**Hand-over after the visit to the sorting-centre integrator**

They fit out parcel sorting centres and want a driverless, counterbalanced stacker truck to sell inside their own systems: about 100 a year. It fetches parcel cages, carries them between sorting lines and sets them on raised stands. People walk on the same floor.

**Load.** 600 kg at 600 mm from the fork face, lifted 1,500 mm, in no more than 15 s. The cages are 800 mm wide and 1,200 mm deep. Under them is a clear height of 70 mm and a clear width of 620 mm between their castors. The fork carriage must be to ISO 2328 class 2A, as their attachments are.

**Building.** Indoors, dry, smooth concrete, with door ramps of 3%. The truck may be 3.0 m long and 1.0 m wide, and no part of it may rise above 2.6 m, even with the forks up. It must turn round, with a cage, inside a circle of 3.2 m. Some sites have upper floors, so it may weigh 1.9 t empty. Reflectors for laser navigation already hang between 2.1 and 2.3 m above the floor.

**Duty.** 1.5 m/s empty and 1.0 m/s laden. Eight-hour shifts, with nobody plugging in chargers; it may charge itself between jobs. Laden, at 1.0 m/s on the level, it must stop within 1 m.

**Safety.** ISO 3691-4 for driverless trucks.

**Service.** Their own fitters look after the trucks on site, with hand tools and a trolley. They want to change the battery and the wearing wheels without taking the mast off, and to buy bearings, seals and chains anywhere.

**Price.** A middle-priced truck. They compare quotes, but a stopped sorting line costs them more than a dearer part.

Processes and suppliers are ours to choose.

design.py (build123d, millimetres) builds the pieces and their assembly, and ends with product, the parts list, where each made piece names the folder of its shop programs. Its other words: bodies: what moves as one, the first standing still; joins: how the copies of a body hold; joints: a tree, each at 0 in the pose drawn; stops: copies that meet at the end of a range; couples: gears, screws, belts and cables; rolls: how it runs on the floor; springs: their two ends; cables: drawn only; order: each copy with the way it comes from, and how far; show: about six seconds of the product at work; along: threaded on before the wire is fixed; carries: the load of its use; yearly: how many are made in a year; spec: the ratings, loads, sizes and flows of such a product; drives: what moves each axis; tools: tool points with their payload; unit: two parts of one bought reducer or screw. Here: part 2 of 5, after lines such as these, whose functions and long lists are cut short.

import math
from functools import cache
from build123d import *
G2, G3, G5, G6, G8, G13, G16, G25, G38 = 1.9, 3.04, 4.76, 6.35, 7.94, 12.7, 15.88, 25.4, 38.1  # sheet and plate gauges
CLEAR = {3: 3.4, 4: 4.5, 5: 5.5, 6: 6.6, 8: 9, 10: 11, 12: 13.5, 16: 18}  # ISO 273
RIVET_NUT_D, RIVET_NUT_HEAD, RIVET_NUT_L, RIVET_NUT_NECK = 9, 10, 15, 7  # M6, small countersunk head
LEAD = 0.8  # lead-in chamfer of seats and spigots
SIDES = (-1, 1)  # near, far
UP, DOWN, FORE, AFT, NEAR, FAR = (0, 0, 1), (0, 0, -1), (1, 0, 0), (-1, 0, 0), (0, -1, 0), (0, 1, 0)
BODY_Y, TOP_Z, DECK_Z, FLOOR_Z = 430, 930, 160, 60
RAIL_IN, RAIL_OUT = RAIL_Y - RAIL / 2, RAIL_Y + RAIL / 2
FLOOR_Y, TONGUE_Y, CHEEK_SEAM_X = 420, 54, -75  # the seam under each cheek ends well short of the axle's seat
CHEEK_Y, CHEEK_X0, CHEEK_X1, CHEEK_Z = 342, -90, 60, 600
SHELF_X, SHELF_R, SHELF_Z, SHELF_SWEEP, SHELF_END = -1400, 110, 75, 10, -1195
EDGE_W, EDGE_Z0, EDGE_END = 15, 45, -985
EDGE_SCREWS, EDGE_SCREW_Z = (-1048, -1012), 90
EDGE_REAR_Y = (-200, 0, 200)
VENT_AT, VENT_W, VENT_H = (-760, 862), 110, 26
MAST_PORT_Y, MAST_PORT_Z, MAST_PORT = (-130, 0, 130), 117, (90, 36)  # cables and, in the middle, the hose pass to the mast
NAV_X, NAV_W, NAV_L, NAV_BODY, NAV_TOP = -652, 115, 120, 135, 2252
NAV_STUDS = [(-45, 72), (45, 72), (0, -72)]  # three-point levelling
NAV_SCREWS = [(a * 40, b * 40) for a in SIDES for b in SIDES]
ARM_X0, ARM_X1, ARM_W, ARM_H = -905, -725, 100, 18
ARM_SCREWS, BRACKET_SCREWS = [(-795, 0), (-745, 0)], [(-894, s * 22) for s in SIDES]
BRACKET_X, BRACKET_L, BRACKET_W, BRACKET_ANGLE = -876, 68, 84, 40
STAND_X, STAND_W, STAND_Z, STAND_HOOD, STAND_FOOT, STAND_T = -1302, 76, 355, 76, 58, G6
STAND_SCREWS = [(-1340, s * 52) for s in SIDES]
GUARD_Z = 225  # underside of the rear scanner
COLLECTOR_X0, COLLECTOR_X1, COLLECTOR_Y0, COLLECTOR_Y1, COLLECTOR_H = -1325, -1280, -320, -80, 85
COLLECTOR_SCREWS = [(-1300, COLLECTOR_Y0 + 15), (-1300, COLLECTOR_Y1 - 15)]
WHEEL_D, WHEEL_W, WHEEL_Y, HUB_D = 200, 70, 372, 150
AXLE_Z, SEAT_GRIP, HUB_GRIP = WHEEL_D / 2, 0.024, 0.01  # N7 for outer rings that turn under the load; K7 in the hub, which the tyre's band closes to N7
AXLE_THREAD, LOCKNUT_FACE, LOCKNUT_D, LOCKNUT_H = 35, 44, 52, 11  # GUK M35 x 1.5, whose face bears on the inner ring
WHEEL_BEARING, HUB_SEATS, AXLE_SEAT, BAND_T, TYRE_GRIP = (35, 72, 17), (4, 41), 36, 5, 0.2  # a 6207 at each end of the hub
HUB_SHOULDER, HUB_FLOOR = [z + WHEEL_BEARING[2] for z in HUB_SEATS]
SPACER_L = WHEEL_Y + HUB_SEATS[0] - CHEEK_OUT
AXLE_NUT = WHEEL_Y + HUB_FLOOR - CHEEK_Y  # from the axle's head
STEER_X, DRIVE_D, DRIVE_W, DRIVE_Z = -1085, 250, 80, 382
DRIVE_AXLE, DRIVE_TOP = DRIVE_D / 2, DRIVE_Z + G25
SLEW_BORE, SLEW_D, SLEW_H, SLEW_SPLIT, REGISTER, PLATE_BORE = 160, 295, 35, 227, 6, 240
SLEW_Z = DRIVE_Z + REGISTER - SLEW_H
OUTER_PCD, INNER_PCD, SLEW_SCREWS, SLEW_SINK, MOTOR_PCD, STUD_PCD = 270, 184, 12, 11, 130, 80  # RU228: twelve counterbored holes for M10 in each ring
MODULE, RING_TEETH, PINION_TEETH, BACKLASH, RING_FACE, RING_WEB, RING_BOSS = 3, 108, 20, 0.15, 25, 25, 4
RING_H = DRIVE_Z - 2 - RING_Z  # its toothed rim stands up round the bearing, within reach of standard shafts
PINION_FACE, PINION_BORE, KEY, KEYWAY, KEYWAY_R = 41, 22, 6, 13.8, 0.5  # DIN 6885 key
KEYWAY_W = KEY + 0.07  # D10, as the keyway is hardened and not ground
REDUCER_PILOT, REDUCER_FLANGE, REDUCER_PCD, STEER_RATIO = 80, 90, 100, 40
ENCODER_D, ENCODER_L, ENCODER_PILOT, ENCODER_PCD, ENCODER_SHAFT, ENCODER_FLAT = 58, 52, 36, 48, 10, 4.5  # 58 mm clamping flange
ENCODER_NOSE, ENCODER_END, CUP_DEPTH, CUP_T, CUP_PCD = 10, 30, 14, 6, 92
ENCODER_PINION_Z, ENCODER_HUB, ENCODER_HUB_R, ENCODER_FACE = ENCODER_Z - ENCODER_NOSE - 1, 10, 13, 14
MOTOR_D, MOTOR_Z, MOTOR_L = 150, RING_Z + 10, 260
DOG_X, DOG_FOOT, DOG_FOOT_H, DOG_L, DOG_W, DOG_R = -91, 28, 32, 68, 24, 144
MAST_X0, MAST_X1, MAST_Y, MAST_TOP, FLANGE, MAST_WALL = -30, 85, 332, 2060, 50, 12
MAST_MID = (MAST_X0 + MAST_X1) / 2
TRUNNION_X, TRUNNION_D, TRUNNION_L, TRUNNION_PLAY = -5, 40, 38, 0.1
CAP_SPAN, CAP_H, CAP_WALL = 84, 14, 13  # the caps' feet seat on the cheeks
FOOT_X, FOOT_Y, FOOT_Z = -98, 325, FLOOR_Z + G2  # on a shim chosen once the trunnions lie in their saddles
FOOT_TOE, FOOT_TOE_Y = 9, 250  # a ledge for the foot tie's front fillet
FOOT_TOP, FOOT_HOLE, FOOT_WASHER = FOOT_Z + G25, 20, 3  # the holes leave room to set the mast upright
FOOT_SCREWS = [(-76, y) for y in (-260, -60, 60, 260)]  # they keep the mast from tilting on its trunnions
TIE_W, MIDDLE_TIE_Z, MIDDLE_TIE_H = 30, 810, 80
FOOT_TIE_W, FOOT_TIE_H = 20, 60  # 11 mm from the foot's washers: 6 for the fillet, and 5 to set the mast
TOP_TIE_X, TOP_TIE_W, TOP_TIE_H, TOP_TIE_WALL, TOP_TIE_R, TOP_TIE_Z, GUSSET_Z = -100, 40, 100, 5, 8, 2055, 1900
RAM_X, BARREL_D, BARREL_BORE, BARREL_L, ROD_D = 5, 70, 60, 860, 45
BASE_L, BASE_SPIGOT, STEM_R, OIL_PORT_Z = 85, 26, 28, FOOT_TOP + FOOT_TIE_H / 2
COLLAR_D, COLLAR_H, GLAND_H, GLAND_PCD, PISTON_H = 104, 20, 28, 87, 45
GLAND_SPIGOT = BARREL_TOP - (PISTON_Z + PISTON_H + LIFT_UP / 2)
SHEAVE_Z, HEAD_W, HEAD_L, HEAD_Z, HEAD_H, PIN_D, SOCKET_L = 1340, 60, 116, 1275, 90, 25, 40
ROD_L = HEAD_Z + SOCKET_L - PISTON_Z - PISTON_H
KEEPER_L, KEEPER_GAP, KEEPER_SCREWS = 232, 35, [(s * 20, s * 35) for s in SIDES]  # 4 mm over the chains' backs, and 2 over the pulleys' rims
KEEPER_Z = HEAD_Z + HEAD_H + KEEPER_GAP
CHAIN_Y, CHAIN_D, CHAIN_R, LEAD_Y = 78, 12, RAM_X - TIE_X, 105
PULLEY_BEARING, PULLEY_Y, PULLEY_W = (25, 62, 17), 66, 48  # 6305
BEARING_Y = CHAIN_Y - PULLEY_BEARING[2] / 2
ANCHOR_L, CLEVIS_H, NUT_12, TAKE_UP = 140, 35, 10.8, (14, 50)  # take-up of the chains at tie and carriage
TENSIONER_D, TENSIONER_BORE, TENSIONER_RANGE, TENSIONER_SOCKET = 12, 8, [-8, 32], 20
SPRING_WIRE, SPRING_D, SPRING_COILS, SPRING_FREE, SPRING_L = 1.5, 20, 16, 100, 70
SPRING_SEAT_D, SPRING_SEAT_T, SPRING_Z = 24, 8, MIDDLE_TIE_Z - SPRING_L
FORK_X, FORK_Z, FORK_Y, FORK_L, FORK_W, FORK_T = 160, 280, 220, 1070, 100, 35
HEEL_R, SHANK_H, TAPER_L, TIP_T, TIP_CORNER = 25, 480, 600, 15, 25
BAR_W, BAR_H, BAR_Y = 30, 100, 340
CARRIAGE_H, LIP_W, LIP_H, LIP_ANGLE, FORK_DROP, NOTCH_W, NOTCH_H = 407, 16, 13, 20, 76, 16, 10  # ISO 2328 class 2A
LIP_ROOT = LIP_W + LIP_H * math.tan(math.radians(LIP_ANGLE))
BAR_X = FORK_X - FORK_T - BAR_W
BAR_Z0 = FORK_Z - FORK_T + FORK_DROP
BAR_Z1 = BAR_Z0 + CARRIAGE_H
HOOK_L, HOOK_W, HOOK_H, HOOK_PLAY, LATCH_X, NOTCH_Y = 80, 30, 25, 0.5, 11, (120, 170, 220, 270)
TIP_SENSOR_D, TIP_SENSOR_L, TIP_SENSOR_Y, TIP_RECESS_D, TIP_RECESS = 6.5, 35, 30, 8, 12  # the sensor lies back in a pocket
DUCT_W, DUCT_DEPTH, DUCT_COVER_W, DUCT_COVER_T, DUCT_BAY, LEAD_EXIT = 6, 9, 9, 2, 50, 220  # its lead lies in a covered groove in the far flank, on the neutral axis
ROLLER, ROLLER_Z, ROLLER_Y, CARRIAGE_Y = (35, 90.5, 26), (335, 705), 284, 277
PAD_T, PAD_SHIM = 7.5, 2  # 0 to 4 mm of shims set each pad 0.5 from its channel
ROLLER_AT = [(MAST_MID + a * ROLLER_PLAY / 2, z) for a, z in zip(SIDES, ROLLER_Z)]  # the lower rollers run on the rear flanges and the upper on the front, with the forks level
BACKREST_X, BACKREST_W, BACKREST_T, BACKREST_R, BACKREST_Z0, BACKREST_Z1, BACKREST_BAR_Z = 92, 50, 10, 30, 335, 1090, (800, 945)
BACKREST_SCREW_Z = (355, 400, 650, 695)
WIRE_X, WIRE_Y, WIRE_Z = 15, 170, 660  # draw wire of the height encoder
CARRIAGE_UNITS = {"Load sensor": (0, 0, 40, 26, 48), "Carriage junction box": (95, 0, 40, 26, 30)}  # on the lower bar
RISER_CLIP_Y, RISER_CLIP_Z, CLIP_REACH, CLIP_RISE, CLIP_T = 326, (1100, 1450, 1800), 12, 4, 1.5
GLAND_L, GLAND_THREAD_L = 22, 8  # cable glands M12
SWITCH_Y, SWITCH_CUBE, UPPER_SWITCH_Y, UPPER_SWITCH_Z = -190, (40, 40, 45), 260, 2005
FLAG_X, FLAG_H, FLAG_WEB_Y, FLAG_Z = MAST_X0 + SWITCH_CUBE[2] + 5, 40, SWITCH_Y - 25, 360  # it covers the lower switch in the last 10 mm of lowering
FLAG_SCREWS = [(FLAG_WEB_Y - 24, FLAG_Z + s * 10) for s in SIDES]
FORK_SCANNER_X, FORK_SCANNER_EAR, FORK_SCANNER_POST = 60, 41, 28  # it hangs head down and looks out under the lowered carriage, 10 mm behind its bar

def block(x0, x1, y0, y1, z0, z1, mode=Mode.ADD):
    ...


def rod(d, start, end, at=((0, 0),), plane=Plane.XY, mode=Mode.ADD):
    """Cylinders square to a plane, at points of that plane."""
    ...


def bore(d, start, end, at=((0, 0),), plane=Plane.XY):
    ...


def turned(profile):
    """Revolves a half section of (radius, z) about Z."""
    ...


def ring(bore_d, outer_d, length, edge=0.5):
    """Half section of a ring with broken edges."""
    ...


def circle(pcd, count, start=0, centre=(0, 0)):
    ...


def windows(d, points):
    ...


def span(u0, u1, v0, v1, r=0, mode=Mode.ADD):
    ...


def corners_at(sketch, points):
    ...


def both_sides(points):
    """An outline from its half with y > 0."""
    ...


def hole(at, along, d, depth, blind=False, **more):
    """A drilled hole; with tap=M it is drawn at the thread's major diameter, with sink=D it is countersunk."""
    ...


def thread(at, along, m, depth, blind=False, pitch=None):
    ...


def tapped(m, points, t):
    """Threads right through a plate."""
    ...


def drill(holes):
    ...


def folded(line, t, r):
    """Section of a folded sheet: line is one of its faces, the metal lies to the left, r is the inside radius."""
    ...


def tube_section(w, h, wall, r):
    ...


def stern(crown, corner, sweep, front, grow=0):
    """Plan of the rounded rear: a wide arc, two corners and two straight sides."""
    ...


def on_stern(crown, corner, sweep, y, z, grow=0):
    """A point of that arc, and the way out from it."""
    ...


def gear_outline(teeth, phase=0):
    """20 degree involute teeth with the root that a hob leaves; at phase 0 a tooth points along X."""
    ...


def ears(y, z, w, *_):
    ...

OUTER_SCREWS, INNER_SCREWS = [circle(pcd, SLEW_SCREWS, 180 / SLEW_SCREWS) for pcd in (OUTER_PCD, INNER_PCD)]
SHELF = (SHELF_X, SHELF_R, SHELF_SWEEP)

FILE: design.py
# ================================================================ sensor mounts
NAV_PLATE_HOLES = [hole((u, v, 0), UP, CLEAR[5], G6, sink=11.4) for u, v in NAV_SCREWS]


def make_scanner_plate():
    with BuildPart() as part:
        with BuildSketch():
            RectangleRounded(NAV_W + 5, NAV_L + 48, 12)
            windows(CLEAR[6] + 0.4, NAV_STUDS)
        extrude(amount=G6)
        drill(NAV_PLATE_HOLES)
    return part.part


def make_sensor_arm():
    with BuildPart() as part:
        extrude(Plane.YZ * folded([(-ARM_W / 2, ARM_H), (-ARM_W / 2, 0), (ARM_W / 2, 0), (ARM_W / 2, ARM_H)], G2, 2), ARM_X1 - ARM_X0)
        bore(CLEAR[6], 0, G2, [(x - ARM_X0, y) for x, y in ARM_SCREWS])
        bore(CLEAR[4], 0, G2, [(x - ARM_X0, y) for x, y in BRACKET_SCREWS])
    return part.part


SLANT = Vector(math.cos(math.radians(BRACKET_ANGLE)), 0, -math.sin(math.radians(BRACKET_ANGLE)))
LOOK = Vector(SLANT.Z, 0, -SLANT.X)  # the arm's camera looks this way
SCANNER_W, SCANNER_SEAT = 50, SLANT * 40 + LOOK * G5
BRACKET_HOLES = [thread((x - BRACKET_X, y, 0), DOWN, 4, G5) for x, y in BRACKET_SCREWS]
BRACKET_HOLES += [thread(SCANNER_SEAT + Vector(0, y, 0), -LOOK, 4, G5) for y, _ in ears(0, 0, SCANNER_W)]


def make_sensor_bracket():
    with BuildPart() as part:
        extrude(Plane.XZ * folded([(SLANT.X * BRACKET_L, SLANT.Z * BRACKET_L), (0, 0), (ARM_X0 - BRACKET_X, 0)], G5, 5), BRACKET_W / 2, both=True)
        drill(BRACKET_HOLES)
    return part.part


GUARD_SCREWS = [(s * 22, GUARD_Z + 25) for s in SIDES]


def make_scanner_stand():
    top = STAND_Z - SHELF_Z
    with BuildPart() as part:
        extrude(Plane.XZ * folded([(-STAND_FOOT, 0), (0, 0), (0, top), (-STAND_HOOD, top)], STAND_T, 6.5), STAND_W / 2, both=True)
        with BuildSketch():
            span(-STAND_FOOT, -20, -64, 64, 5)
        extrude(amount=STAND_T)
        bore(CLEAR[6], 0, STAND_T, [(x - STAND_X, y) for x, y in STAND_SCREWS])
        bore(CLEAR[4], -STAND_T, 0, [(y, z - SHELF_Z) for y, z in GUARD_SCREWS], Plane.YZ)
    return part.part


# ================================================================ load wheels
AXLE_R, SEAT_R, AXLE_END = WHEEL_BEARING[0] / 2 - 0.008, AXLE_SEAT / 2 + 0.025, AXLE_NUT + LOCKNUT_H + 2  # g6 and s6
AXLE_RELIEF = AXLE_THREAD / 2 - 1.2  # the thread is 6g, so that the bearings slide over it
AXLE = [(0, -6), (25, -6), (25, 0), (SEAT_R, 0), (SEAT_R, G25 - 2), (AXLE_R, G25 - 0.5), (AXLE_R, AXLE_NUT - 3), (AXLE_RELIEF, AXLE_NUT - 3), (AXLE_RELIEF, AXLE_NUT),
        (AXLE_THREAD / 2, AXLE_NUT), (AXLE_THREAD / 2, AXLE_END - 1), (AXLE_THREAD / 2 - 1, AXLE_END), (0, AXLE_END)]
WHEEL_SPACER = ring(WHEEL_BEARING[0] + 0.3, 45, SPACER_L)
HUB_BORE, HUB_STEP = (WHEEL_BEARING[1] - HUB_GRIP) / 2, 32
HUB = [(HUB_BORE + LEAD, 0), (HUB_D / 2 - 1, 0), (HUB_D / 2, 1), (HUB_D / 2, WHEEL_W), (66, WHEEL_W), (58, HUB_FLOOR), (HUB_BORE + LEAD, HUB_FLOOR), (HUB_BORE, HUB_FLOOR - LEAD),
       (HUB_BORE, HUB_SEATS[1]), (HUB_STEP, HUB_SEATS[1]), (HUB_STEP, HUB_SHOULDER), (HUB_BORE, HUB_SHOULDER), (HUB_BORE, LEAD)]
BEARING_SPACER = ring(WHEEL_BEARING[0] + 0.3, 45, HUB_SEATS[1] - HUB_SHOULDER)


def lathe_piece(profile, holes=()):
    with BuildPart() as part:
        turned(profile)
        drill(holes)
    return part.part


def make_wheel_axle():
    return lathe_piece(AXLE)


def make_wheel_spacer():
    return lathe_piece(WHEEL_SPACER)


def make_bearing_spacer():
    return lathe_piece(BEARING_SPACER)


def make_wheel_hub():
    return lathe_piece(HUB)


# ================================================================ steering gears
RING_TIP, PINION_TIP, RING_BODY, RING_ROOM = MODULE * (RING_TEETH / 2 + 1), MODULE * (PINION_TEETH / 2 + 1), MODULE * (RING_TEETH / 2 - 2), SLEW_D / 2 + 2
RING_DISH = [(RING_ROOM, RING_H), (RING_ROOM, RING_WEB), (SLEW_BORE / 2 + LEAD, RING_WEB), (SLEW_BORE / 2, RING_WEB - LEAD), (SLEW_BORE / 2, LEAD), (SLEW_BORE / 2 + LEAD, 0), (RING_BODY, 0)]
RING_BLANK = [*RING_DISH, (RING_BODY, RING_H - RING_FACE), (RING_TIP, RING_H - RING_FACE), (RING_TIP, RING_H)]
RING_HOLES = [hole((x, y, RING_WEB), DOWN, CLEAR[10], RING_WEB) for x, y in INNER_SCREWS]
SPIGOT_R, SPIGOT_L, SPIGOT_BORE = SLEW_BORE / 2 - 0.02, 8, MOTOR_D / 2 + 1  # one spigot centres the gear, the other enters the bearing
CENTRING_RING = [(SPIGOT_BORE, -SPIGOT_L), (SPIGOT_R - LEAD, -SPIGOT_L), (SPIGOT_R, LEAD - SPIGOT_L), (SPIGOT_R, 0), (108, 0), (108, RING_BOSS), (SPIGOT_R, RING_BOSS),
                 (SPIGOT_R, RING_BOSS + SPIGOT_L - LEAD), (SPIGOT_R - LEAD, RING_BOSS + SPIGOT_L), (SPIGOT_BORE, RING_BOSS + SPIGOT_L)]
CENTRING_HOLES = [hole((x, y, RING_BOSS), DOWN, CLEAR[10], RING_BOSS) for x, y in INNER_SCREWS]
CUP_R, CUP_END = REDUCER_PILOT / 2 - 0.02, -CUP_DEPTH - CUP_T  # its spigot passes the pinion, so that the encoder goes in ready built
ENCODER_CUP = [(ENCODER_PILOT / 2, CUP_END), (CUP_R - LEAD, CUP_END), (CUP_R, CUP_END + LEAD), (CUP_R, 0), (52, 0), (52, CUP_T), (ENCODER_D / 2 + 1, CUP_T), (ENCODER_D / 2 + 1, -CUP_DEPTH),
               (ENCODER_PILOT / 2 + LEAD, -CUP_DEPTH), (ENCODER_PILOT / 2, -CUP_DEPTH - LEAD)]
ENCODER_SCREWS = circle(ENCODER_PCD, 3, 90)
CUP_HOLES = [hole((x, y, CUP_T), DOWN, CLEAR[5], CUP_T) for x, y in circle(CUP_PCD, 2)] + [hole((x, y, CUP_END), UP, CLEAR[4], CUP_T) for x, y in ENCODER_SCREWS]
PINION_BLANK = [(PINION_BORE / 2, 0), (PINION_TIP, 0), (PINION_TIP, PINION_FACE), (PINION_BORE / 2 + LEAD, PINION_FACE), (PINION_BORE / 2, PINION_FACE - LEAD)]
ENCODER_PINION_H = ENCODER_HUB + ENCODER_FACE
ENCODER_BLANK = [(ENCODER_SHAFT / 2, 0), (ENCODER_HUB_R, 0), (ENCODER_HUB_R, ENCODER_HUB), (PINION_TIP, ENCODER_HUB), (PINION_TIP, ENCODER_PINION_H), (ENCODER_SHAFT / 2, ENCODER_PINION_H)]
ENCODER_PINION_HOLES = [thread((-ENCODER_HUB_R, 0, ENCODER_HUB / 2), FORE, 4, ENCODER_HUB_R)]  # its set screw bears on the shaft's flat


def make_ring_gear():
    with BuildPart() as part:
        turned([*RING_DISH, (RING_BODY, RING_H)])
        drill(RING_HOLES)
        extrude(Pos(0, 0, RING_H - RING_FACE) * Face(gear_outline(RING_TEETH), [Wire.make_circle(RING_BODY - 3)]), RING_FACE, UP, clean=False)
    return part.part


def make_centring_ring():
    return lathe_piece(CENTRING_RING, CENTRING_HOLES)


def make_encoder_cup():
    return lathe_piece(ENCODER_CUP, CUP_HOLES)


def make_steering_pinion():
    with BuildPart() as part:
        turned(PINION_BLANK)
        extrude(Face(gear_outline(PINION_TEETH)), PINION_FACE, UP, mode=Mode.INTERSECT)
        with BuildSketch():
            span(0, KEYWAY, -KEYWAY_W / 2, KEYWAY_W / 2, KEYWAY_R)
        extrude(amount=PINION_FACE, mode=Mode.SUBTRACT)
    return part.part


def make_encoder_pinion():
    with BuildPart() as part:
        turned(ENCODER_BLANK)
        extrude(Face(gear_outline(PINION_TEETH)), ENCODER_PINION_H, UP, mode=Mode.INTERSECT)
        drill(ENCODER_PINION_HOLES)
    return part.part


DOG_SCREWS = INNER_SCREWS[SLEW_SCREWS // 2 - 1:SLEW_SCREWS // 2 + 1]  # the rearmost two
DOG_Z = SLEW_Z + SLEW_H + DOG_FOOT_H
DOG_FOOT_HOLES = [hole((x - DOG_X, DOG_FOOT_H / 2, y), NEAR, CLEAR[10], DOG_FOOT_H) for x, y in DOG_SCREWS]
DOG_HOLES = [hole((x, y, G13), DOWN, CLEAR[10], G13) for x, y in DOG_SCREWS]


def make_dog_foot():
    return flat_bar(DOG_FOOT, DOG_FOOT_H, DOG_L, DOG_FOOT_HOLES)


def make_stop_dog():
    front, back = DOG_X + DOG_FOOT / 2, DOG_X - DOG_FOOT / 2
    with BuildPart() as part:
        with BuildSketch() as plan:
            Polygon(*both_sides([(front, DOG_L / 2), (back, DOG_L / 2), (back, DOG_W / 2), (-DOG_R, DOG_W / 2)]), align=None)
            fillet(plan.vertices(), 5)
        extrude(amount=G13)
        drill(DOG_HOLES)
    return part.part


# ================================================================ mast
STOP_Z, STOP_SPACER = MAST_TOP - 20, 4  # stop screws keep the carriage in the mast, 10 beyond its stroke
MAST_D = MAST_X1 - MAST_X0


def upright_holes(s):
    holes = [hole((-s * (TRUNNION_X - MAST_MID), 0, CHEEK_Z - FLOOR_Z), FAR, 16, MAST_WALL), thread((0, 0, STOP_Z - FLOOR_Z), FAR, 12, MAST_WALL)]
    return holes + [thread((MAST_D / 2, MAST_Y - RISER_CLIP_Y, z - FLOOR_Z), AFT, 4, 8, True) for z in RISER_CLIP_Z] * (s > 0)


def upright(s):
    with BuildPart() as part:
        with BuildSketch():
            span(-MAST_D / 2, MAST_D / 2, 0, FLANGE)
            span(-MAST_D / 2 + MAST_WALL, MAST_D / 2 - MAST_WALL, MAST_WALL, FLANGE, mode=Mode.SUBTRACT)
        extrude(amount=MAST_TOP - FLOOR_Z)
        drill(upright_holes(s))
    return part.part


def make_near_upright():
    return upright(-1)


def make_far_upright():
    return upright(1)


FORK_SCANNER_SCREWS = [(FORK_SCANNER_X, s * FORK_SCANNER_EAR) for s in SIDES]
FOOT_HOLES = [hole((x, y, G25), DOWN, FOOT_HOLE, G25) for x, y in FOOT_SCREWS] + [hole((RAM_X, 0, G25), DOWN, 25, G25)]
FOOT_HOLES += [thread((x, y, G25), DOWN, 4, 10, True) for x, y in FORK_SCANNER_SCREWS]
FOOT_HEEL = [(FOOT_X, FOOT_Y), (MAST_X0, FOOT_Y)]


def make_mast_foot():  # two prongs carry and guard the scanner
    prong, gap, toe = FORK_SCANNER_X + 10, SCANNER_W / 2 + 3, MAST_X0 + FOOT_TOE
    with BuildPart() as part:
        with BuildSketch():
            Polygon(*both_sides([*FOOT_HEEL, (MAST_X0, FOOT_TOE_Y + FOOT_TOE), (toe, FOOT_TOE_Y), (toe, TONGUE_Y), (prong, TONGUE_Y), (prong, gap), (RAM_X + STEM_R, gap)]), align=None)
        extrude(amount=G25)
        drill(FOOT_HOLES)
    return part.part


def make_foot_shim():  # cut in gauges from 0.5 to 4 mm; the middle one is drawn
    with BuildPart() as part:
        with BuildSketch():
            Polygon(*both_sides([*FOOT_HEEL, (MAST_X0, TONGUE_Y), (RAM_X + STEM_R, TONGUE_Y)]), align=None)
            windows(FOOT_HOLE, FOOT_SCREWS)
        extrude(amount=G2)
    return part.part


# The ties lie along their own Z, which is the truck's -Y; their X is the truck's.
WIRE_ENCODER_W, WIRE_SCREW_V, SWITCH_PITCH, VALVE_HOLE, TIE_PORT_Y = 56, 22, 14, 30, 120
FOOT_TIE_HOLES = [hole((FOOT_TIE_W / 2, 0, -TIE_PORT_Y), AFT, 25, FOOT_TIE_W, sink=29), hole((FOOT_TIE_W / 2, 0, 0), AFT, VALVE_HOLE, FOOT_TIE_W)]
FOOT_TIE_HOLES += [thread((FOOT_TIE_W / 2, v, -y), AFT, 5, 12, True) for y, v in [(WIRE_Y + a * 20, WIRE_SCREW_V) for a in SIDES] + [(SWITCH_Y + a * SWITCH_PITCH, a * SWITCH_PITCH) for a in SIDES]]
YOKE_Y, YOKE_PLAY, RISER_Y = BARREL_D / 2 + 9, 0.5, 300
MIDDLE_TIE_HOLES = [hole((0, MIDDLE_TIE_H / 2, s * CHAIN_Y), NEAR, CLEAR[12], MIDDLE_TIE_H) for s in SIDES] + [hole((TIE_W / 2, 0, s * YOKE_Y), AFT, CLEAR[8], TIE_W) for s in SIDES]
MIDDLE_TIE_HOLES += [{**thread((0, MIDDLE_TIE_H / 2, -RISER_Y), NEAR, 12, 12, pitch=1.5), "depth": MIDDLE_TIE_H}]  # cable gland
MIDDLE_TIE_HOLES += [hole((0, MIDDLE_TIE_H / 2, -LEAD_Y), NEAR, TENSIONER_D + 0.5, MIDDLE_TIE_H)]
TOP_TIE_Y = MAST_Y - G8
TOP_TIE_HOLES = [thread((TOP_TIE_W / 2, UPPER_SWITCH_Z - TOP_TIE_Z + TOP_TIE_H / 2 + a * SWITCH_PITCH, -UPPER_SWITCH_Y - a * SWITCH_PITCH), AFT, 5, TOP_TIE_WALL) for a in SIDES]
TOP_TIE_HOLES += [hole((0, -TOP_TIE_H / 2, 0), FAR, 8, TOP_TIE_WALL)]


def flat_bar(w, h, length, holes=()):
    with BuildPart() as part:
        with BuildSketch():
            Rectangle(w, h)
        extrude(amount=length / 2, both=True)
        drill(holes)
    return part.part


def make_foot_tie():
    return flat_bar(FOOT_TIE_W, FOOT_TIE_H, 2 * FOOT_Y, FOOT_TIE_HOLES)


def make_middle_tie():
    return flat_bar(TIE_W, MIDDLE_TIE_H, 2 * FOOT_Y, MIDDLE_TIE_HOLES)


def make_top_tie():
    with BuildPart() as part:
        extrude(tube_section(TOP_TIE_W, TOP_TIE_H, TOP_TIE_WALL, TOP_TIE_R), TOP_TIE_Y, both=True)
        drill(TOP_TIE_HOLES)
    return part.part


def make_tie_gusset():
    with BuildPart() as part:
        with BuildSketch():
            Polygon((0, 0), (0, TOP_TIE_Z - GUSSET_Z), (TOP_TIE_X - MAST_X0, TOP_TIE_Z - GUSSET_Z), (TOP_TIE_X - MAST_X0, TOP_TIE_Z - GUSSET_Z - TOP_TIE_H), (-15, 0), align=None)
        extrude(amount=G8)
    return part.part


TRUNNION_R = (TRUNNION_D - TRUNNION_PLAY) / 2
TRUNNION = [(0, -10), (7.9 - LEAD, -10), (7.9, -10 + LEAD), (7.9, 0), (TRUNNION_R, 0), (TRUNNION_R, TRUNNION_L), (0, TRUNNION_L)]
CAP_L = CAP_SPAN + 2 * CAP_WALL
CAP_HOLES = [hole((s * CAP_SPAN / 2, CAP_H, G16 / 2), NEAR, CLEAR[8], CAP_H) for s in SIDES]


def make_trunnion():
    return lathe_piece(TRUNNION)


def cap_outline(spare=0):
    """spare: what the blank has on its feet and in its arc."""
    with BuildSketch() as outline:
        Circle(TRUNNION_D / 2 + CAP_WALL)
        Rectangle(CAP_L, 2 * CAP_H)
        windows(TRUNNION_D - 2 * spare, [(0, 0)])
        split(bisect_by=Plane.XZ.offset(spare), keep=Keep.BOTTOM)
    return outline.sketch


def make_trunnion_cap():
    with BuildPart() as part:
        extrude(cap_outline(), G16)
        drill(CAP_HOLES)
    return part.part


# The tensioner's pieces have their origin on the spring's seat; the seat's boss stops under the tie, and the tube's circlip on top of it.
SEAT_BOSS_R, SEAT_BOSS_H, TUBE_R, TUBE_TIP_R = SPRING_D / 2 - SPRING_WIRE - 0.5, SPRING_L - TENSIONER_RANGE[1], TENSIONER_D / 2, TENSIONER_D / 2 - 0.05
TUBE_Z, TUBE_CLIP_Z, TUBE_GROOVE_R, TUBE_GROOVE = SEAT_BOSS_H - TENSIONER_SOCKET, SPRING_L + MIDDLE_TIE_H - TENSIONER_RANGE[0], 5.75, 1.1  # DIN 471 groove
TUBE_TOP, GLAND_DRILL = TUBE_CLIP_Z + 5, 10.5
SPRING_SEAT = [(GLAND_DRILL / 2, -SPRING_SEAT_T), (SPRING_SEAT_D / 2, -SPRING_SEAT_T), (SPRING_SEAT_D / 2, 0), (SEAT_BOSS_R, 0), (SEAT_BOSS_R, SEAT_BOSS_H - LEAD), (SEAT_BOSS_R - LEAD, SEAT_BOSS_H),
               (TUBE_R, SEAT_BOSS_H), (TUBE_R, TUBE_Z), (GLAND_DRILL / 2, TUBE_Z)]
SPRING_SEAT_HOLES = [thread((0, 0, -SPRING_SEAT_T), UP, 12, GLAND_THREAD_L + 3, pitch=1.5)]
TENSIONER_TUBE = [(TENSIONER_BORE / 2, TUBE_Z), (TUBE_TIP_R - 0.5, TUBE_Z), (TUBE_TIP_R, TUBE_Z + 0.5), (TUBE_TIP_R, SEAT_BOSS_H + 1), (TUBE_R, SEAT_BOSS_H + 2), (TUBE_R, TUBE_CLIP_Z), (TUBE_GROOVE_R, TUBE_CLIP_Z),
                  (TUBE_GROOVE_R, TUBE_CLIP_Z + TUBE_GROOVE), (TUBE_R, TUBE_CLIP_Z + TUBE_GROOVE), (TUBE_R, TUBE_TOP - 0.5), (TUBE_R - 0.5, TUBE_TOP), (TENSIONER_BORE / 2 + LEAD, TUBE_TOP), (TENSIONER_BORE / 2, TUBE_TOP - LEAD)]


def make_tensioner_seat():  # a gland in its lower end grips the cable
    return lathe_piece(SPRING_SEAT, SPRING_SEAT_HOLES)


def make_tensioner_tube():
    return lathe_piece(TENSIONER_TUBE)


def make_tensioner_spring():
    return make_ring(SPRING_D - 2 * SPRING_WIRE, SPRING_D, SPRING_L)


# ================================================================ lift cylinder
FIT_R, ROD_R, BASE_R, PORT_FACE, PORT_FLAT = BARREL_BORE / 2 - 0.05, ROD_D / 2, 32, 24, 30
OILWAY, RECESS_D, RECESS_H = 20, 50, 2  # the recess lets the oil under the seated piston
BASE_TOP, STEM_L = BASE_L + BASE_SPIGOT, 55
MOUTH_R, MOUTH_L, RAMP_L = BARREL_BORE / 2 + 1, GLAND_SPIGOT + 15, 4  # the piston's seal passes the breather untouched, then runs down a 14 degree ramp
# The barrel is bought as cylinder tube, honed to H8; only its mouth is bored.
BARREL = [(BARREL_BORE / 2, 0), (BARREL_D / 2, 0), (BARREL_D / 2, BARREL_L), (MOUTH_R + 1, BARREL_L), (MOUTH_R, BARREL_L - RAMP_L), (MOUTH_R, BARREL_L - MOUTH_L), (BARREL_BORE / 2, BARREL_L - MOUTH_L - RAMP_L)]
BASE = [(0, -15), (12.4 - LEAD, -15), (12.4, -15 + LEAD), (12.4, 0), (STEM_R, 0), (STEM_R, STEM_L), (BASE_R, STEM_L + BASE_R - STEM_R), (BASE_R, BASE_L), (FIT_R, BASE_L), (FIT_R, BASE_TOP - LEAD), (FIT_R - LEAD, BASE_TOP),
        (RECESS_D / 2, BASE_TOP), (RECESS_D / 2, BASE_TOP - RECESS_H), (0, BASE_TOP - RECESS_H)]
BASE_HOLES = [hole((0, 0, BASE_TOP), DOWN, OILWAY, BASE_TOP - (OIL_PORT_Z - FOOT_TOP) + 12, True), {**thread((0, -PORT_FACE, OIL_PORT_Z - FOOT_TOP), FAR, 18, 15, pitch=1.5), "depth": PORT_FACE}]  # ISO 9974 port
COLLAR = ring(BARREL_D + 0.2, COLLAR_D, COLLAR_H)
COLLAR_HOLES = tapped(8, circle(GLAND_PCD, 4, 45), COLLAR_H)
O_RING_Z, SEAL_Z, GLAND_R, O_RING_R = -12, 6, MOUTH_R - 0.05, MOUTH_R - 2.4
WIPER_Z, WIPER_GROOVE, WIPER_R, WIPER_LAND_R, WIPER_H = 21, 5, 26.5, 25.25, 8  # housing of a 45 x 53 wiper, whose lip stands out over the gland
GLAND = [(ROD_R + 0.05, -GLAND_SPIGOT), (GLAND_R - 1, -GLAND_SPIGOT), (GLAND_R, -GLAND_SPIGOT + 3), (GLAND_R, O_RING_Z - 2), (O_RING_R, O_RING_Z - 2), (O_RING_R, O_RING_Z + 2), (GLAND_R, O_RING_Z + 2), (GLAND_R, 0),
         (COLLAR_D / 2, 0), (COLLAR_D / 2, GLAND_H), (WIPER_LAND_R, GLAND_H), (WIPER_LAND_R, WIPER_Z + WIPER_GROOVE), (WIPER_R, WIPER_Z + WIPER_GROOVE), (WIPER_R, WIPER_Z), (ROD_R + 0.05, WIPER_Z),
         (ROD_R + 0.05, SEAL_Z + 9), (27.5, SEAL_Z + 9), (27.5, SEAL_Z), (ROD_R + 0.05, SEAL_Z)]
GLAND_HOLES = [hole((x, y, GLAND_H), DOWN, CLEAR[8], GLAND_H) for x, y in circle(GLAND_PCD, 4, 45)]
PISTON_THREAD, PISTON_PITCH, TAIL_L = 24, 2, 26
PISTON_SEAL_Z = 8

PISTON = [(0, 0), (FIT_R - LEAD, 0), (FIT_R, LEAD), (FIT_R, PISTON_SEAL_Z), (25, PISTON_SEAL_Z), (25, PISTON_SEAL_Z + 9), (FIT_R, PISTON_SEAL_Z + 9), (FIT_R, PISTON_H - LEAD), (FIT_R - LEAD, PISTON_H), (0, PISTON_H)]
PISTON_HOLES = [thread((0, 0, PISTON_H), DOWN, PISTON_THREAD, TAIL_L + 3, True, PISTON_PITCH)]
BREATHER_Z = BARREL_L - GLAND_SPIGOT - 8
BARREL_HOLES = [thread((0, -BARREL_D / 2, BREATHER_Z), FAR, 5, 5)]  # vents the room above the piston
PISTON_ROD = [(0, -TAIL_L), (10.5, -TAIL_L), (PISTON_THREAD / 2, -TAIL_L + 1.5), (PISTON_THREAD / 2, -4), (10.5, -4), (10.5, 0), (ROD_R, 0), (ROD_R, ROD_L - 4), (ROD_R - 1.5, ROD_L), (0, ROD_L)]
YOKE_HOLES = [thread((-BARREL_D / 2, s * YOKE_Y, G16 / 2), FORE, 8, 18, True) for s in SIDES]


def make_cylinder_barrel():
    return lathe_piece(BARREL, BARREL_HOLES)


def make_cylinder_yoke():  # its legs seat on the middle tie, so that it steadies the barrel and cannot pinch it
    with BuildPart() as part:
        with BuildSketch():
            for r, mode in ((COLLAR_D / 2, Mode.ADD), (BARREL_D / 2 + YOKE_PLAY, Mode.SUBTRACT)):
                with Locations((-r, 0)):
                    SlotCenterToCenter(2 * r, 2 * r, mode=mode)
            split(bisect_by=Plane.YZ.offset(-BARREL_D / 2))
        extrude(amount=G16)
        drill(YOKE_HOLES)
    return part.part


def make_cylinder_base():
    with BuildPart() as part:
        turned(BASE)
        with Locations((0, -STEM_R, OIL_PORT_Z - FOOT_TOP)):
            Box(2 * STEM_R, 2 * (STEM_R - PORT_FACE), PORT_FLAT, mode=Mode.SUBTRACT)
        drill(BASE_HOLES)
    return part.part


def make_cylinder_collar():
    return lathe_piece(COLLAR, COLLAR_HOLES)


def make_cylinder_gland():
    return lathe_piece(GLAND, GLAND_HOLES)


def make_piston():
    return lathe_piece(PISTON, PISTON_HOLES)


def make_piston_rod():
    return lathe_piece(PISTON_ROD)


PIN_V = SHEAVE_Z - HEAD_Z - HEAD_H / 2
SOCKET_D = ROD_D + 0.05  # the rod enters at its full diameter, and bears the load of one chain alone at 135 MPa
HEAD_HOLES = [hole((0, PIN_V, HEAD_L / 2), DOWN, PIN_D - 0.5, HEAD_L, ream=PIN_D), thread((0, HEAD_H / 2, 0), NEAR, 8, HEAD_H / 2 - PIN_V - 8),
              thread((HEAD_W / 2, (SOCKET_L - HEAD_H) / 2, 0), AFT, 8, (HEAD_W - ROD_D) / 2 + 1), *[thread((x, HEAD_H / 2, -y), NEAR, 8, 16, True) for x, y in KEEPER_SCREWS]]
CLIP_Y = BEARING_Y + PULLEY_BEARING[2]
PIN_R, PIN_END = PIN_D / 2 - 0.005, CLIP_Y + 6  # h6, as the shafting is sold
PIN_HALF = [(PIN_R, CLIP_Y), (11.95, CLIP_Y), (11.95, CLIP_Y + 1.3), (PIN_R, CLIP_Y + 1.3), (PIN_R, PIN_END - LEAD), (PIN_R - LEAD, PIN_END), (0, PIN_END)]  # DIN 471 groove
PIN = [(r, -z) for r, z in reversed(PIN_HALF)] + PIN_HALF
PULLEY_SPACER = ring(PIN_D + 0.3, 33, BEARING_Y - HEAD_L / 2)
RIM_R, TREAD_R, GROOVE_R, PULLEY_BORE, PULLEY_SEAT = KEEPER_Z - SHEAVE_Z - 2, CHAIN_R - CHAIN_D / 2, CHAIN_R - 3, (PULLEY_BEARING[1] - SEAT_GRIP) / 2, CLIP_Y - PULLEY_Y
PULLEY_GROOVES = [(TREAD_R, CHAIN_Y - PULLEY_Y, 18.5), (GROOVE_R, LEAD_Y - PULLEY_Y, 8)]  # radius, middle and width; the chain's to ISO 4347 for BL434
PULLEY_MOUTH = PULLEY_SEAT + 6  # from here on the bore is eased for the bearing
PULLEY = [(27, 0), (RIM_R, 0), *[p for r, z, w in PULLEY_GROOVES for p in ((RIM_R, z - w / 2), (r, z - w / 2), (r, z + w / 2), (RIM_R, z + w / 2))], (RIM_R, PULLEY_W),
          (PULLEY_BORE + LEAD, PULLEY_W), (PULLEY_BORE + LEAD, PULLEY_MOUTH + LEAD), (PULLEY_BORE, PULLEY_MOUTH),
          (PULLEY_BORE, PULLEY_SEAT + 2.15), (32.5, PULLEY_SEAT + 2.15), (32.5, PULLEY_SEAT), (PULLEY_BORE, PULLEY_SEAT), (PULLEY_BORE, BEARING_Y - PULLEY_Y), (27, BEARING_Y - PULLEY_Y)]


def make_crosshead():
    with BuildPart() as part:
        add(flat_bar(HEAD_W, HEAD_H, HEAD_L, HEAD_HOLES))
        bore(SOCKET_D, HEAD_H / 2 - SOCKET_L, HEAD_H / 2, plane=Plane.XZ)
    return part.part


def make_chain_keeper():  # neither a slack chain nor the cable can climb out of its pulley
    with BuildPart() as part:
        with BuildSketch():
            RectangleRounded(HEAD_W, KEEPER_L, 8)
            windows(CLEAR[8], KEEPER_SCREWS)
        extrude(amount=G6)
    return part.part


def make_crosshead_pin():
    return lathe_piece(PIN)


def make_pulley_spacer():
    return lathe_piece(PULLEY_SPACER)


def make_chain_pulley():  # a tread for the chain, and beside it a groove for the carriage's cable
    return lathe_piece(PULLEY)


# ================================================================ carriage and forks
def bar_holes(s):
    """s: 1 for the upper bar, -1 for the lower."""
    mid = (BAR_Z1 - BAR_H / 2) if s > 0 else (BAR_Z0 + BAR_H / 2)
    holes = [thread((0, z - mid, end * BAR_Y), (0, 0, -end), 10, 20, True) for end in SIDES for z in BACKREST_SCREW_Z if abs(z - mid) < BAR_H / 2]
    if s < 0:
        holes += [thread((0, BAR_H / 2, -y), NEAR, 4, 8, True) for unit in CARRIAGE_UNITS.values() for y, _ in ears(*unit)]
        return holes + [thread((-BAR_W / 2, z - mid, -y), FORE, 5, 12, True) for y, z in FLAG_SCREWS]
    return holes + [thread((-BAR_W / 2, WIRE_Z + 25 - mid, -WIRE_Y + a * 10), FORE, 5, 12, True) for a in SIDES]


def carriage_bar(s):
    front, edge = BAR_W / 2, BAR_H / 2
    section = [(front, -edge), (front, edge), (front - LIP_W, edge), (front - LIP_ROOT, edge - LIP_H), (-front, edge - LIP_H), (-front, -edge)]
    with BuildPart() as part:
        with BuildSketch():
            Polygon(*[(x, s * y) for x, y in section[::s]], align=None)
        extrude(amount=BAR_Y, both=True)
        if s > 0:  # the latches' notches are open across the lip, so that the hooks alone take the forks' pull; the middle one locates attachments
            with Locations((0, edge, 0), *[(0, edge, end * y) for end in SIDES for y in NOTCH_Y]):
                Box(BAR_W, 2 * NOTCH_H, NOTCH_W, mode=Mode.SUBTRACT)
        drill(bar_holes(s))
    return part.part


def make_upper_bar():
    return carriage_bar(1)


def make_lower_bar():
    return carriage_bar(-1)


def make_carriage_cheek():
    low, high = ROLLER_Z[0] - 45, ROLLER_Z[1] + 45
    with BuildPart() as part:
        with BuildSketch():
            Polygon((BAR_X, low + 45), (BAR_X, high - 55), (BAR_X - 35, high), (MAST_MID - 40, high), (MAST_MID - 40, low), (BAR_X - 35, low), align=None)
            windows(ROLLER[0] + 0.2, ROLLER_AT)
        extrude(amount=G16)
    return part.part


STUB_R, STUB_COLLAR = ROLLER[0] / 2 - 0.008, ROLLER_Y - CARRIAGE_Y  # g6
STUB_END = STUB_COLLAR + ROLLER[2] - 0.5
STUB = [(0, -11), (STUB_R - LEAD, -11), (STUB_R, -11 + LEAD), (STUB_R, 0), (23, 0), (23, STUB_COLLAR), (STUB_R, STUB_COLLAR), (STUB_R, STUB_END - LEAD), (STUB_R - LEAD, STUB_END), (0, STUB_END)]
STUB_HOLES = [thread((0, 0, STUB_END), DOWN, 8, 15, True)]
PAD_SINK = 1  # the screw's head lies under the running face
PAD = [(CLEAR[8] / 2, 0), (22, 0), (22, PAD_T - 1), (21, PAD_T), (9 + PAD_SINK, PAD_T), (CLEAR[8] / 2, PAD_T - PAD_SINK - 9 + CLEAR[8] / 2)]


def make_roller_stub():
    return lathe_piece(STUB, STUB_HOLES)


def make_thrust_pad():
    return lathe_piece(PAD)


LUG_HOLES = [hole((RAM_X + CHAIN_R, s * CHAIN_Y, G16), DOWN, CLEAR[12], G16) for s in SIDES] + [thread((RAM_X + CHAIN_R, LEAD_Y, G16), DOWN, 12, G16, pitch=1.5)]


def make_chain_lug():
    with BuildPart() as part:
        with BuildSketch():
            span(RAM_X + CHAIN_R - 22, BAR_X, -120, 120)
            span(0, RAM_X + COLLAR_D / 2 + 5, -COLLAR_D / 2 - 4, COLLAR_D / 2 + 4, 8, Mode.SUBTRACT)
        extrude(amount=G16)
        drill(LUG_HOLES)
    return part.part


def make_wire_bracket():
    with BuildPart() as part:
        extrude(Plane.XZ * folded([(WIRE_X - BAR_X - 10, 0), (0, 0), (0, 36)], G3, 3), 20, both=True)
        bore(CLEAR[5], -G3, 0, [(a * 10, 25) for a in SIDES], Plane.YZ)
        bore(4, 0, G3, [(WIRE_X - BAR_X, 0)])
    return part.part


def make_switch_flag():
    line = [(FLAG_X, SWITCH_Y + 22), (FLAG_X, FLAG_WEB_Y), (BAR_X - G3, FLAG_WEB_Y), (BAR_X - G3, FLAG_WEB_Y - 38)]
    with BuildPart() as part:
        extrude(folded(line, G3, 3), FLAG_H / 2, both=True)
        bore(CLEAR[5], BAR_X - G3, BAR_X, [(y, z - FLAG_Z) for y, z in FLAG_SCREWS], Plane.YZ)
    return part.part


# The fork arms are bought, forged, milled and then proof-loaded, with hooks, tip sensor and the cover of its lead.
LATCH_M, LATCH_PIN, LATCH_AT = 20, NOTCH_W - 0.6, (-FORK_T - LATCH_X, 0, BAR_Z1 + HOOK_H - FORK_Z)
TIP_SENSOR = Plane((FORK_L, TIP_SENSOR_Y, -TIP_T / 2), x_dir=FAR, z_dir=Vector(-TAPER_L, 0, (TIP_T - FORK_T) / 2))
TIP_SENSOR_END, FORK_FLANK, DUCT_R = TIP_RECESS + TIP_SENSOR_L, Plane.XZ.offset(-FORK_W / 2), 12
DUCT_START, DUCT_BAY_END = [TIP_SENSOR.origin + TIP_SENSOR.z_dir * (TIP_SENSOR_END + along) for along in (0, DUCT_BAY)]


def hook_section(s, edge, play):
    """s: 1 for the upper hook, -1 for the lower; edge: the height of the bar's lip."""
    root, nose = edge + s * play, LIP_H - 1
    flank = [(-FORK_T - LIP_W - play - v * math.tan(math.radians(LIP_ANGLE)), root - s * v) for v in (nose, 0)]
    back = -FORK_T - HOOK_W
    Polygon(*[(back, root - s * nose), *flank, (-FORK_T, root), (-FORK_T, root + s * HOOK_H), (back, root + s * HOOK_H)][::s], align=None)


def duct(w):
    """The groove as seen on the flank: along the taper and the blade, round the heel, up the shank and out of its back."""
    middle, start = -FORK_T / 2, (DUCT_START.X, DUCT_START.Z)
    bends = [((FORK_L - TAPER_L, middle), TAPER_L), ((middle, middle), HEEL_R - middle), ((middle, LEAD_EXIT), DUCT_R)]
    with BuildSketch() as band:
        with BuildLine() as way:
            Polyline(start, *[at for at, _ in bends], (-FORK_T, LEAD_EXIT))
            for at, r in bends:
                fillet(corners_at(way, [at]), r)
        trace(line_width=w)
        with Locations(start):
            Circle(w / 2)
    return FORK_FLANK * band.sketch


def make_fork():
    with BuildPart() as part:
        with BuildSketch(Plane.XZ) as side:
            Polygon((-FORK_T, -FORK_T), (FORK_L - TAPER_L, -FORK_T), (FORK_L, -TIP_T), (FORK_L, 0), (0, 0), (0, SHANK_H), (-FORK_T, SHANK_H), align=None)
            fillet(corners_at(side, [(0, 0)]), HEEL_R)
            fillet(corners_at(side, [(-FORK_T, -FORK_T)]), HEEL_R + FORK_T)
        extrude(amount=FORK_W / 2, both=True)
        with BuildSketch() as plan:
            span(-2 * FORK_T, FORK_L, -FORK_W / 2, FORK_W / 2)
            fillet(plan.vertices().group_by(Axis.X)[-1], TIP_CORNER)
        extrude(amount=SHANK_H, both=True, mode=Mode.INTERSECT)
        with BuildSketch(Plane.XZ):
            hook_section(1, BAR_Z1 - FORK_Z, 0)
            hook_section(-1, BAR_Z0 - FORK_Z, HOOK_PLAY)
        extrude(amount=HOOK_L / 2, both=True)
        bore(LATCH_M, LATCH_AT[2] - HOOK_H - LIP_H, LATCH_AT[2], [LATCH_AT[:2]])
        bore(TIP_RECESS_D, -1, TIP_RECESS, plane=TIP_SENSOR)
        bore(TIP_SENSOR_D, 0, TIP_SENSOR_END + 2, plane=TIP_SENSOR)
        for w, depth in ((DUCT_W, DUCT_DEPTH), (DUCT_COVER_W, DUCT_COVER_T)):
            extrude(duct(w), depth, NEAR, mode=Mode.SUBTRACT)
        with BuildSketch(FORK_FLANK):  # behind the sensor the groove goes down to its lead
            SlotCenterPoint(*[(p.X, p.Z) for p in ((DUCT_START + DUCT_BAY_END) / 2, DUCT_BAY_END)], TIP_SENSOR_D + 0.5)
        extrude(amount=FORK_W / 2 - TIP_SENSOR_Y + TIP_SENSOR_D / 2 + 1, mode=Mode.SUBTRACT)
    return part.part


def make_fork_lead_cover():  # flush in its rebate
    with BuildPart() as part:
        extrude(duct(DUCT_COVER_W - 0.2), DUCT_COVER_T, NEAR)
    return part.part


def make_tip_sensor():
    r = TIP_SENSOR_D / 2 - 0.02
    return lathe_piece([(0, TIP_RECESS), (r, TIP_RECESS), (r, TIP_SENSOR_END), (0, TIP_SENSOR_END)])


BACKREST_H, BACKREST_Y = BACKREST_Z1 - BACKREST_Z0, BAR_Y + BACKREST_T
BACKREST_HOLES = [hole((BAR_X + BAR_W / 2 - BACKREST_X, s * BACKREST_Y, z - BACKREST_Z0), (0, -s, 0), CLEAR[10], BACKREST_T) for s in SIDES for z in BACKREST_SCREW_Z]
BACKREST_BAR = (8, 25, 2 * BAR_Y)


def make_backrest():
    with BuildPart() as part:
        extrude(Plane.YZ * folded([(BACKREST_Y, 0), (BACKREST_Y, BACKREST_H), (-BACKREST_Y, BACKREST_H), (-BACKREST_Y, 0)], BACKREST_T, BACKREST_R), BACKREST_W)
        drill(BACKREST_HOLES)
    return part.part


def make_backrest_bar():
    return flat_bar(*BACKREST_BAR)


# ================================================================ standard parts
HEADS = {"ISO4762": {3: (5.5, 3), 4: (7, 4), 5: (8.5, 5), 6: (10, 6), 8: (13, 8), 10: (16, 10), 12: (18, 12), 16: (24, 16)},
         "ISO7380": {4: (7.6, 2.2), 5: (9.5, 2.75), 6: (10.5, 3.3), 8: (14, 4.4), 10: (17.5, 5.5)},
         "ISO10642": {5: (11.2, 3.1), 6: (13.44, 3.72), 8: (17.9, 4.96)}, "ISO4017": {16: (24, 10)}}
NUTS = {6: (10, 5.2), 12: (18, NUT_12)}  # ISO 4032


def hexagon(flats, z0, z1, mode=Mode.ADD):
    with BuildSketch(Plane.XY.offset(z0)) as section:
        RegularPolygon(flats / 2, 6, major_radius=False)
    extrude(section.sketch, z1 - z0, mode=mode)


@cache
def make_screw(standard, m, length):
    d, k = HEADS.get(standard, {}).get(m, (m, 0))
    head = {"ISO4762": [(m / 2, 0), (d / 2, 0), (d / 2, 0.9 * k), (0.44 * d, k)], "ISO7380": [(m / 2, 0), (d / 2, 0), (d / 2, 0.15 * k), (0.4 * d, 0.65 * k), (0.22 * d, k)],
            "ISO10642": [(m / 2, -k), (d / 2, 0)]}.get(standard, [(m / 2, 0)])
    top = head[-1][1]
    with BuildPart() as part:
        turned([(0, -length), (m / 2 - 0.4, -length), (m / 2, 0.4 - length), *head, (0, top)])
        if standard == "ISO4017":
            hexagon(d, 0, k)
        else:
            hexagon((0.8 if standard == "ISO4762" else 0.55) * m, top - 0.45 * m, top, Mode.SUBTRACT)
    return part.part


@cache
def make_nut(m, flats=None, height=None, collar=0):
    flats, height = (flats, height) if flats else NUTS[m]
    with BuildPart() as part:
        hexagon(flats, 0, height)
        if collar:
            rod(collar, 0, 2)
        bore(m, 0, height)
    return part.part


@cache
def make_ring(bore_d, outer_d, length, edge=0):
    """Washers, spacers, seals and the rings of bearings."""
    with BuildPart() as part:
        turned(ring(bore_d, outer_d, length, edge) if edge else [(bore_d / 2, 0), (outer_d / 2, 0), (outer_d / 2, length), (bore_d / 2, length)])
    return part.part


def make_inner_ring(sizes):
    return make_ring(sizes[0], 0.64 * sizes[0] + 0.36 * sizes[1], sizes[2], 1)


def make_outer_ring(sizes):
    return make_ring(0.64 * sizes[0] + 0.36 * sizes[1] + 0.2, sizes[1], sizes[2], 1)


@cache
def make_circlip(bore_d, outer_d, t):  # without its lugs
    with BuildPart() as part:
        add(make_ring(bore_d, outer_d, t))
        block(0, outer_d, -bore_d / 12, bore_d / 12, 0, t, Mode.SUBTRACT)
    return part.part


def make_load_tyre():
    return lathe_piece([(HUB_D / 2 + BAND_T, 0), (AXLE_Z - 4, 0), (AXLE_Z, 4), (AXLE_Z, WHEEL_W - 4), (AXLE_Z - 4, WHEEL_W), (HUB_D / 2 + BAND_T, WHEEL_W)])


def make_u_seal(bore_d, outer_d):
    """Drawn free: its lips, at z = 0, stand 0.4 beyond the faces that they seal."""
    a, b = bore_d / 2, outer_d / 2
    return lathe_piece([(a - 0.4, 1), (a + 1, 0), (a + 2, 4), (b - 2, 4), (b - 1, 0), (b + 0.4, 1), (b - 0.1, 5), (b - 0.1, 8), (a + 0.1, 8), (a + 0.1, 5)])


def make_rod_wiper():
    """Drawn free: its heel is 0.2 proud of the groove, and its lip 0.25 inside the rod."""
    heel, back, neck, top = WIPER_R + 0.2, ROD_R + 0.5, WIPER_LAND_R - 0.25, WIPER_GROOVE - 0.4
    return lathe_piece([(back, 0), (heel - 0.5, 0), (heel, 0.5), (heel, top - 0.5), (heel - 0.5, top), (neck, top), (back, WIPER_H), (ROD_R - 0.25, WIPER_H - 0.4), (back, top)])


def make_locknut():
    with BuildPart() as part:
        turned([(AXLE_THREAD / 2, 0), (LOCKNUT_FACE / 2, 0), (LOCKNUT_D / 2, 1.5), (LOCKNUT_D / 2, LOCKNUT_H), (AXLE_THREAD / 2, LOCKNUT_H)])
        with PolarLocations(LOCKNUT_D / 2, 4):
            Box(4, 5, 3 * LOCKNUT_H, mode=Mode.SUBTRACT)
    return part.part


def make_rivet_nut():  # without the bulge that setting raises behind the wall
    r, head = RIVET_NUT_D / 2, RIVET_NUT_HEAD / 2
    return lathe_piece([(3.5, 0), (head, 0), (r, r - head), (r, -RIVET_NUT_L), (3, -RIVET_NUT_L), (3, -RIVET_NUT_NECK), (3.5, -RIVET_NUT_NECK)])


def make_flanged_spacer(length):
    return lathe_piece([(3.1, 0), (4, 0), (4, length), (8, length), (8, length + 1), (3.1, length + 1)])


def make_o_ring():
    with BuildPart() as part:
        Torus(30, 1.5)
    return part.part


@cache
def make_grommet(d, wall):
    a, b = d / 2 - 3, d / 2
    return lathe_piece([(a, -2), (b + 3, -2), (b + 3, 0), (b, 0), (b, wall), (b + 2, wall), (b, wall + 2), (a, wall + 2)])


def make_edge_trim():
    w, h = MAST_PORT
    with BuildPart() as part:
        for z, t, grow in ((-2, 2, 5), (0, G16, 0), (G16, 2, 2)):
            with BuildSketch(Plane.XY.offset(z)):
                SlotOverall(w + grow, h + grow)
                SlotOverall(w - 5, h - 5, mode=Mode.SUBTRACT)
            extrude(amount=t)
    return part.part


def make_cable_gland():
    with BuildPart() as part:
        turned([(0, -GLAND_THREAD_L), (6, -GLAND_THREAD_L), (6, 5.5), (8.4, 5.5), (8.4, 16), (6, GLAND_L), (0, GLAND_L)])
        hexagon(15, 0, 3.5)
        bore(6.4, -GLAND_THREAD_L, GLAND_L)
    return part.part


def make_cable_clip():
    with BuildPart() as part:
        block(-5, CLIP_REACH, -5, 5, 0, CLIP_T)
        rod(5 + 2 * CLIP_T, -5, 5, [(CLIP_REACH, CLIP_RISE)], Plane.XZ)
        bore(4, -5, 5, [(CLIP_REACH, CLIP_RISE)], Plane.XZ)
        bore(CLEAR[4], 0, CLIP_T)
    return part.part


def make_chain_anchor():
    with BuildPart() as part:
        rod(12, -ANCHOR_L, 0)
        block(-10, 10, -10, 10, 0, CLEVIS_H)
        rod(6, -11.5, 11.5, [(0, CLEVIS_H - 10)], Plane.XZ)
    return part.part


def make_latch_pin():
    end, r, body = 2 - HOOK_H - NOTCH_H, LATCH_PIN / 2, LATCH_M / 2
    return lathe_piece([(0, end), (r - 2, end), (r, end + 2), (r, -18), (body, -18), (body, 0), (body + 0.7, 0), (body + 0.7, 10), (4, 10), (4, 16), (10, 18), (10, 28), (0, 30)])


VALVE_BODY, VALVE_L = 44, 70  # its hexagon and the hose's nut lie in the open, behind the foot tie


def make_burst_valve():
    with BuildPart() as part:
        rod(18, -12, VALVE_L)
        rod(24, 0, VALVE_BODY)
        hexagon(24, VALVE_BODY, VALVE_L - 12)
        bore(8, -12, VALVE_L)
    return part.part


def make_breather():
    with BuildPart() as part:
        rod(5, -3.5, 0)
        hexagon(8, 0, 6)
        bore(2, -3.5, 6)
    return part.part


def make_vent():
    w, h = VENT_W - 0.4, VENT_H - 0.4
    with BuildPart() as part:
        with BuildSketch():
            RectangleRounded(w + 5, h + 5, 5)
        extrude(amount=1.5)
        with BuildSketch():
            RectangleRounded(w, h, 4)
        extrude(amount=-G6 - 6)
        block(-w / 3, w / 3, -h / 2 - 0.8, h / 2 + 0.8, -G6 - 2, -G6)
        with GridLocations(0, 7, 1, 3):
            Box(w - 10, 5, 40, mode=Mode.SUBTRACT)
    return part.part


def make_contact_edge():
    with BuildPart() as part:
        with BuildSketch():
            add(stern(*SHELF, EDGE_END, EDGE_W))
            add(stern(*SHELF, EDGE_END), mode=Mode.SUBTRACT)
        extrude(amount=SHELF_Z - EDGE_Z0)
        block(SHELF_X + SHELF_R, EDGE_SCREWS[0] - 12, -BODY_Y - 1, BODY_Y + 1, 0, SHELF_Z - EDGE_Z0, Mode.SUBTRACT)  # room beside the shelf
        for s in SIDES:
            block(EDGE_SCREWS[0] - 12, EDGE_SCREWS[1] + 12, s * BODY_Y, s * (BODY_Y + 4), 10, EDGE_SCREW_Z - EDGE_Z0 + 10)
        bore(CLEAR[6] + 0.4, -RAIL_OUT, RAIL_OUT, [(x, EDGE_SCREW_Z - EDGE_Z0) for x in EDGE_SCREWS], Plane.XZ)
        for y in EDGE_REAR_Y:
            at, out = on_stern(*SHELF, y, SHELF_Z - G13 / 2 - EDGE_Z0)
            bore(CLEAR[5] + 0.5, -1, 5, plane=Plane(at, z_dir=out))
            bore(11, 5, EDGE_W + 1, plane=Plane(at, z_dir=out))
    return part.part


def make_collector_block():
    with BuildPart() as part:
        block(COLLECTOR_X0 + 4, COLLECTOR_X1, COLLECTOR_Y0, COLLECTOR_Y1, 0, COLLECTOR_H)
        fillet(part.edges().filter_by(Axis.Z), 5)
        bore(CLEAR[8], 0, COLLECTOR_H, COLLECTOR_SCREWS)
        bore(15, 10, COLLECTOR_H, COLLECTOR_SCREWS)
    return part.part


def make_collector_strip():
    with BuildPart() as part:
        block(COLLECTOR_X0, COLLECTOR_X0 + 4, COLLECTOR_Y0 + 25, COLLECTOR_Y1 - 25, -11, 11)
    return part.part


# ================================================================ drive unit, bought; origin on the floor under the steering axis
AXLE_PLANE = Plane((0, 0, DRIVE_AXLE), x_dir=FORE, z_dir=NEAR)
STUDS, HUB_FACE = circle(STUD_PCD, 5, 90), -24


def make_drive_tyre():
    return lathe_piece([(100, -DRIVE_W / 2), (DRIVE_AXLE - 4, -DRIVE_W / 2), (DRIVE_AXLE, 4 - DRIVE_W / 2), (DRIVE_AXLE, DRIVE_W / 2 - 4), (DRIVE_AXLE - 4, DRIVE_W / 2), (100, DRIVE_W / 2)])


def make_drive_rim():
    with BuildPart() as part:
        turned([(22.55, HUB_FACE), (84, HUB_FACE), (88, -DRIVE_W / 2), (100, -DRIVE_W / 2), (100, DRIVE_W / 2), (90, DRIVE_W / 2), (82, HUB_FACE + 14), (22.55, HUB_FACE + 14)])
        bore(13, HUB_FACE, 0, STUDS)
    return part.part
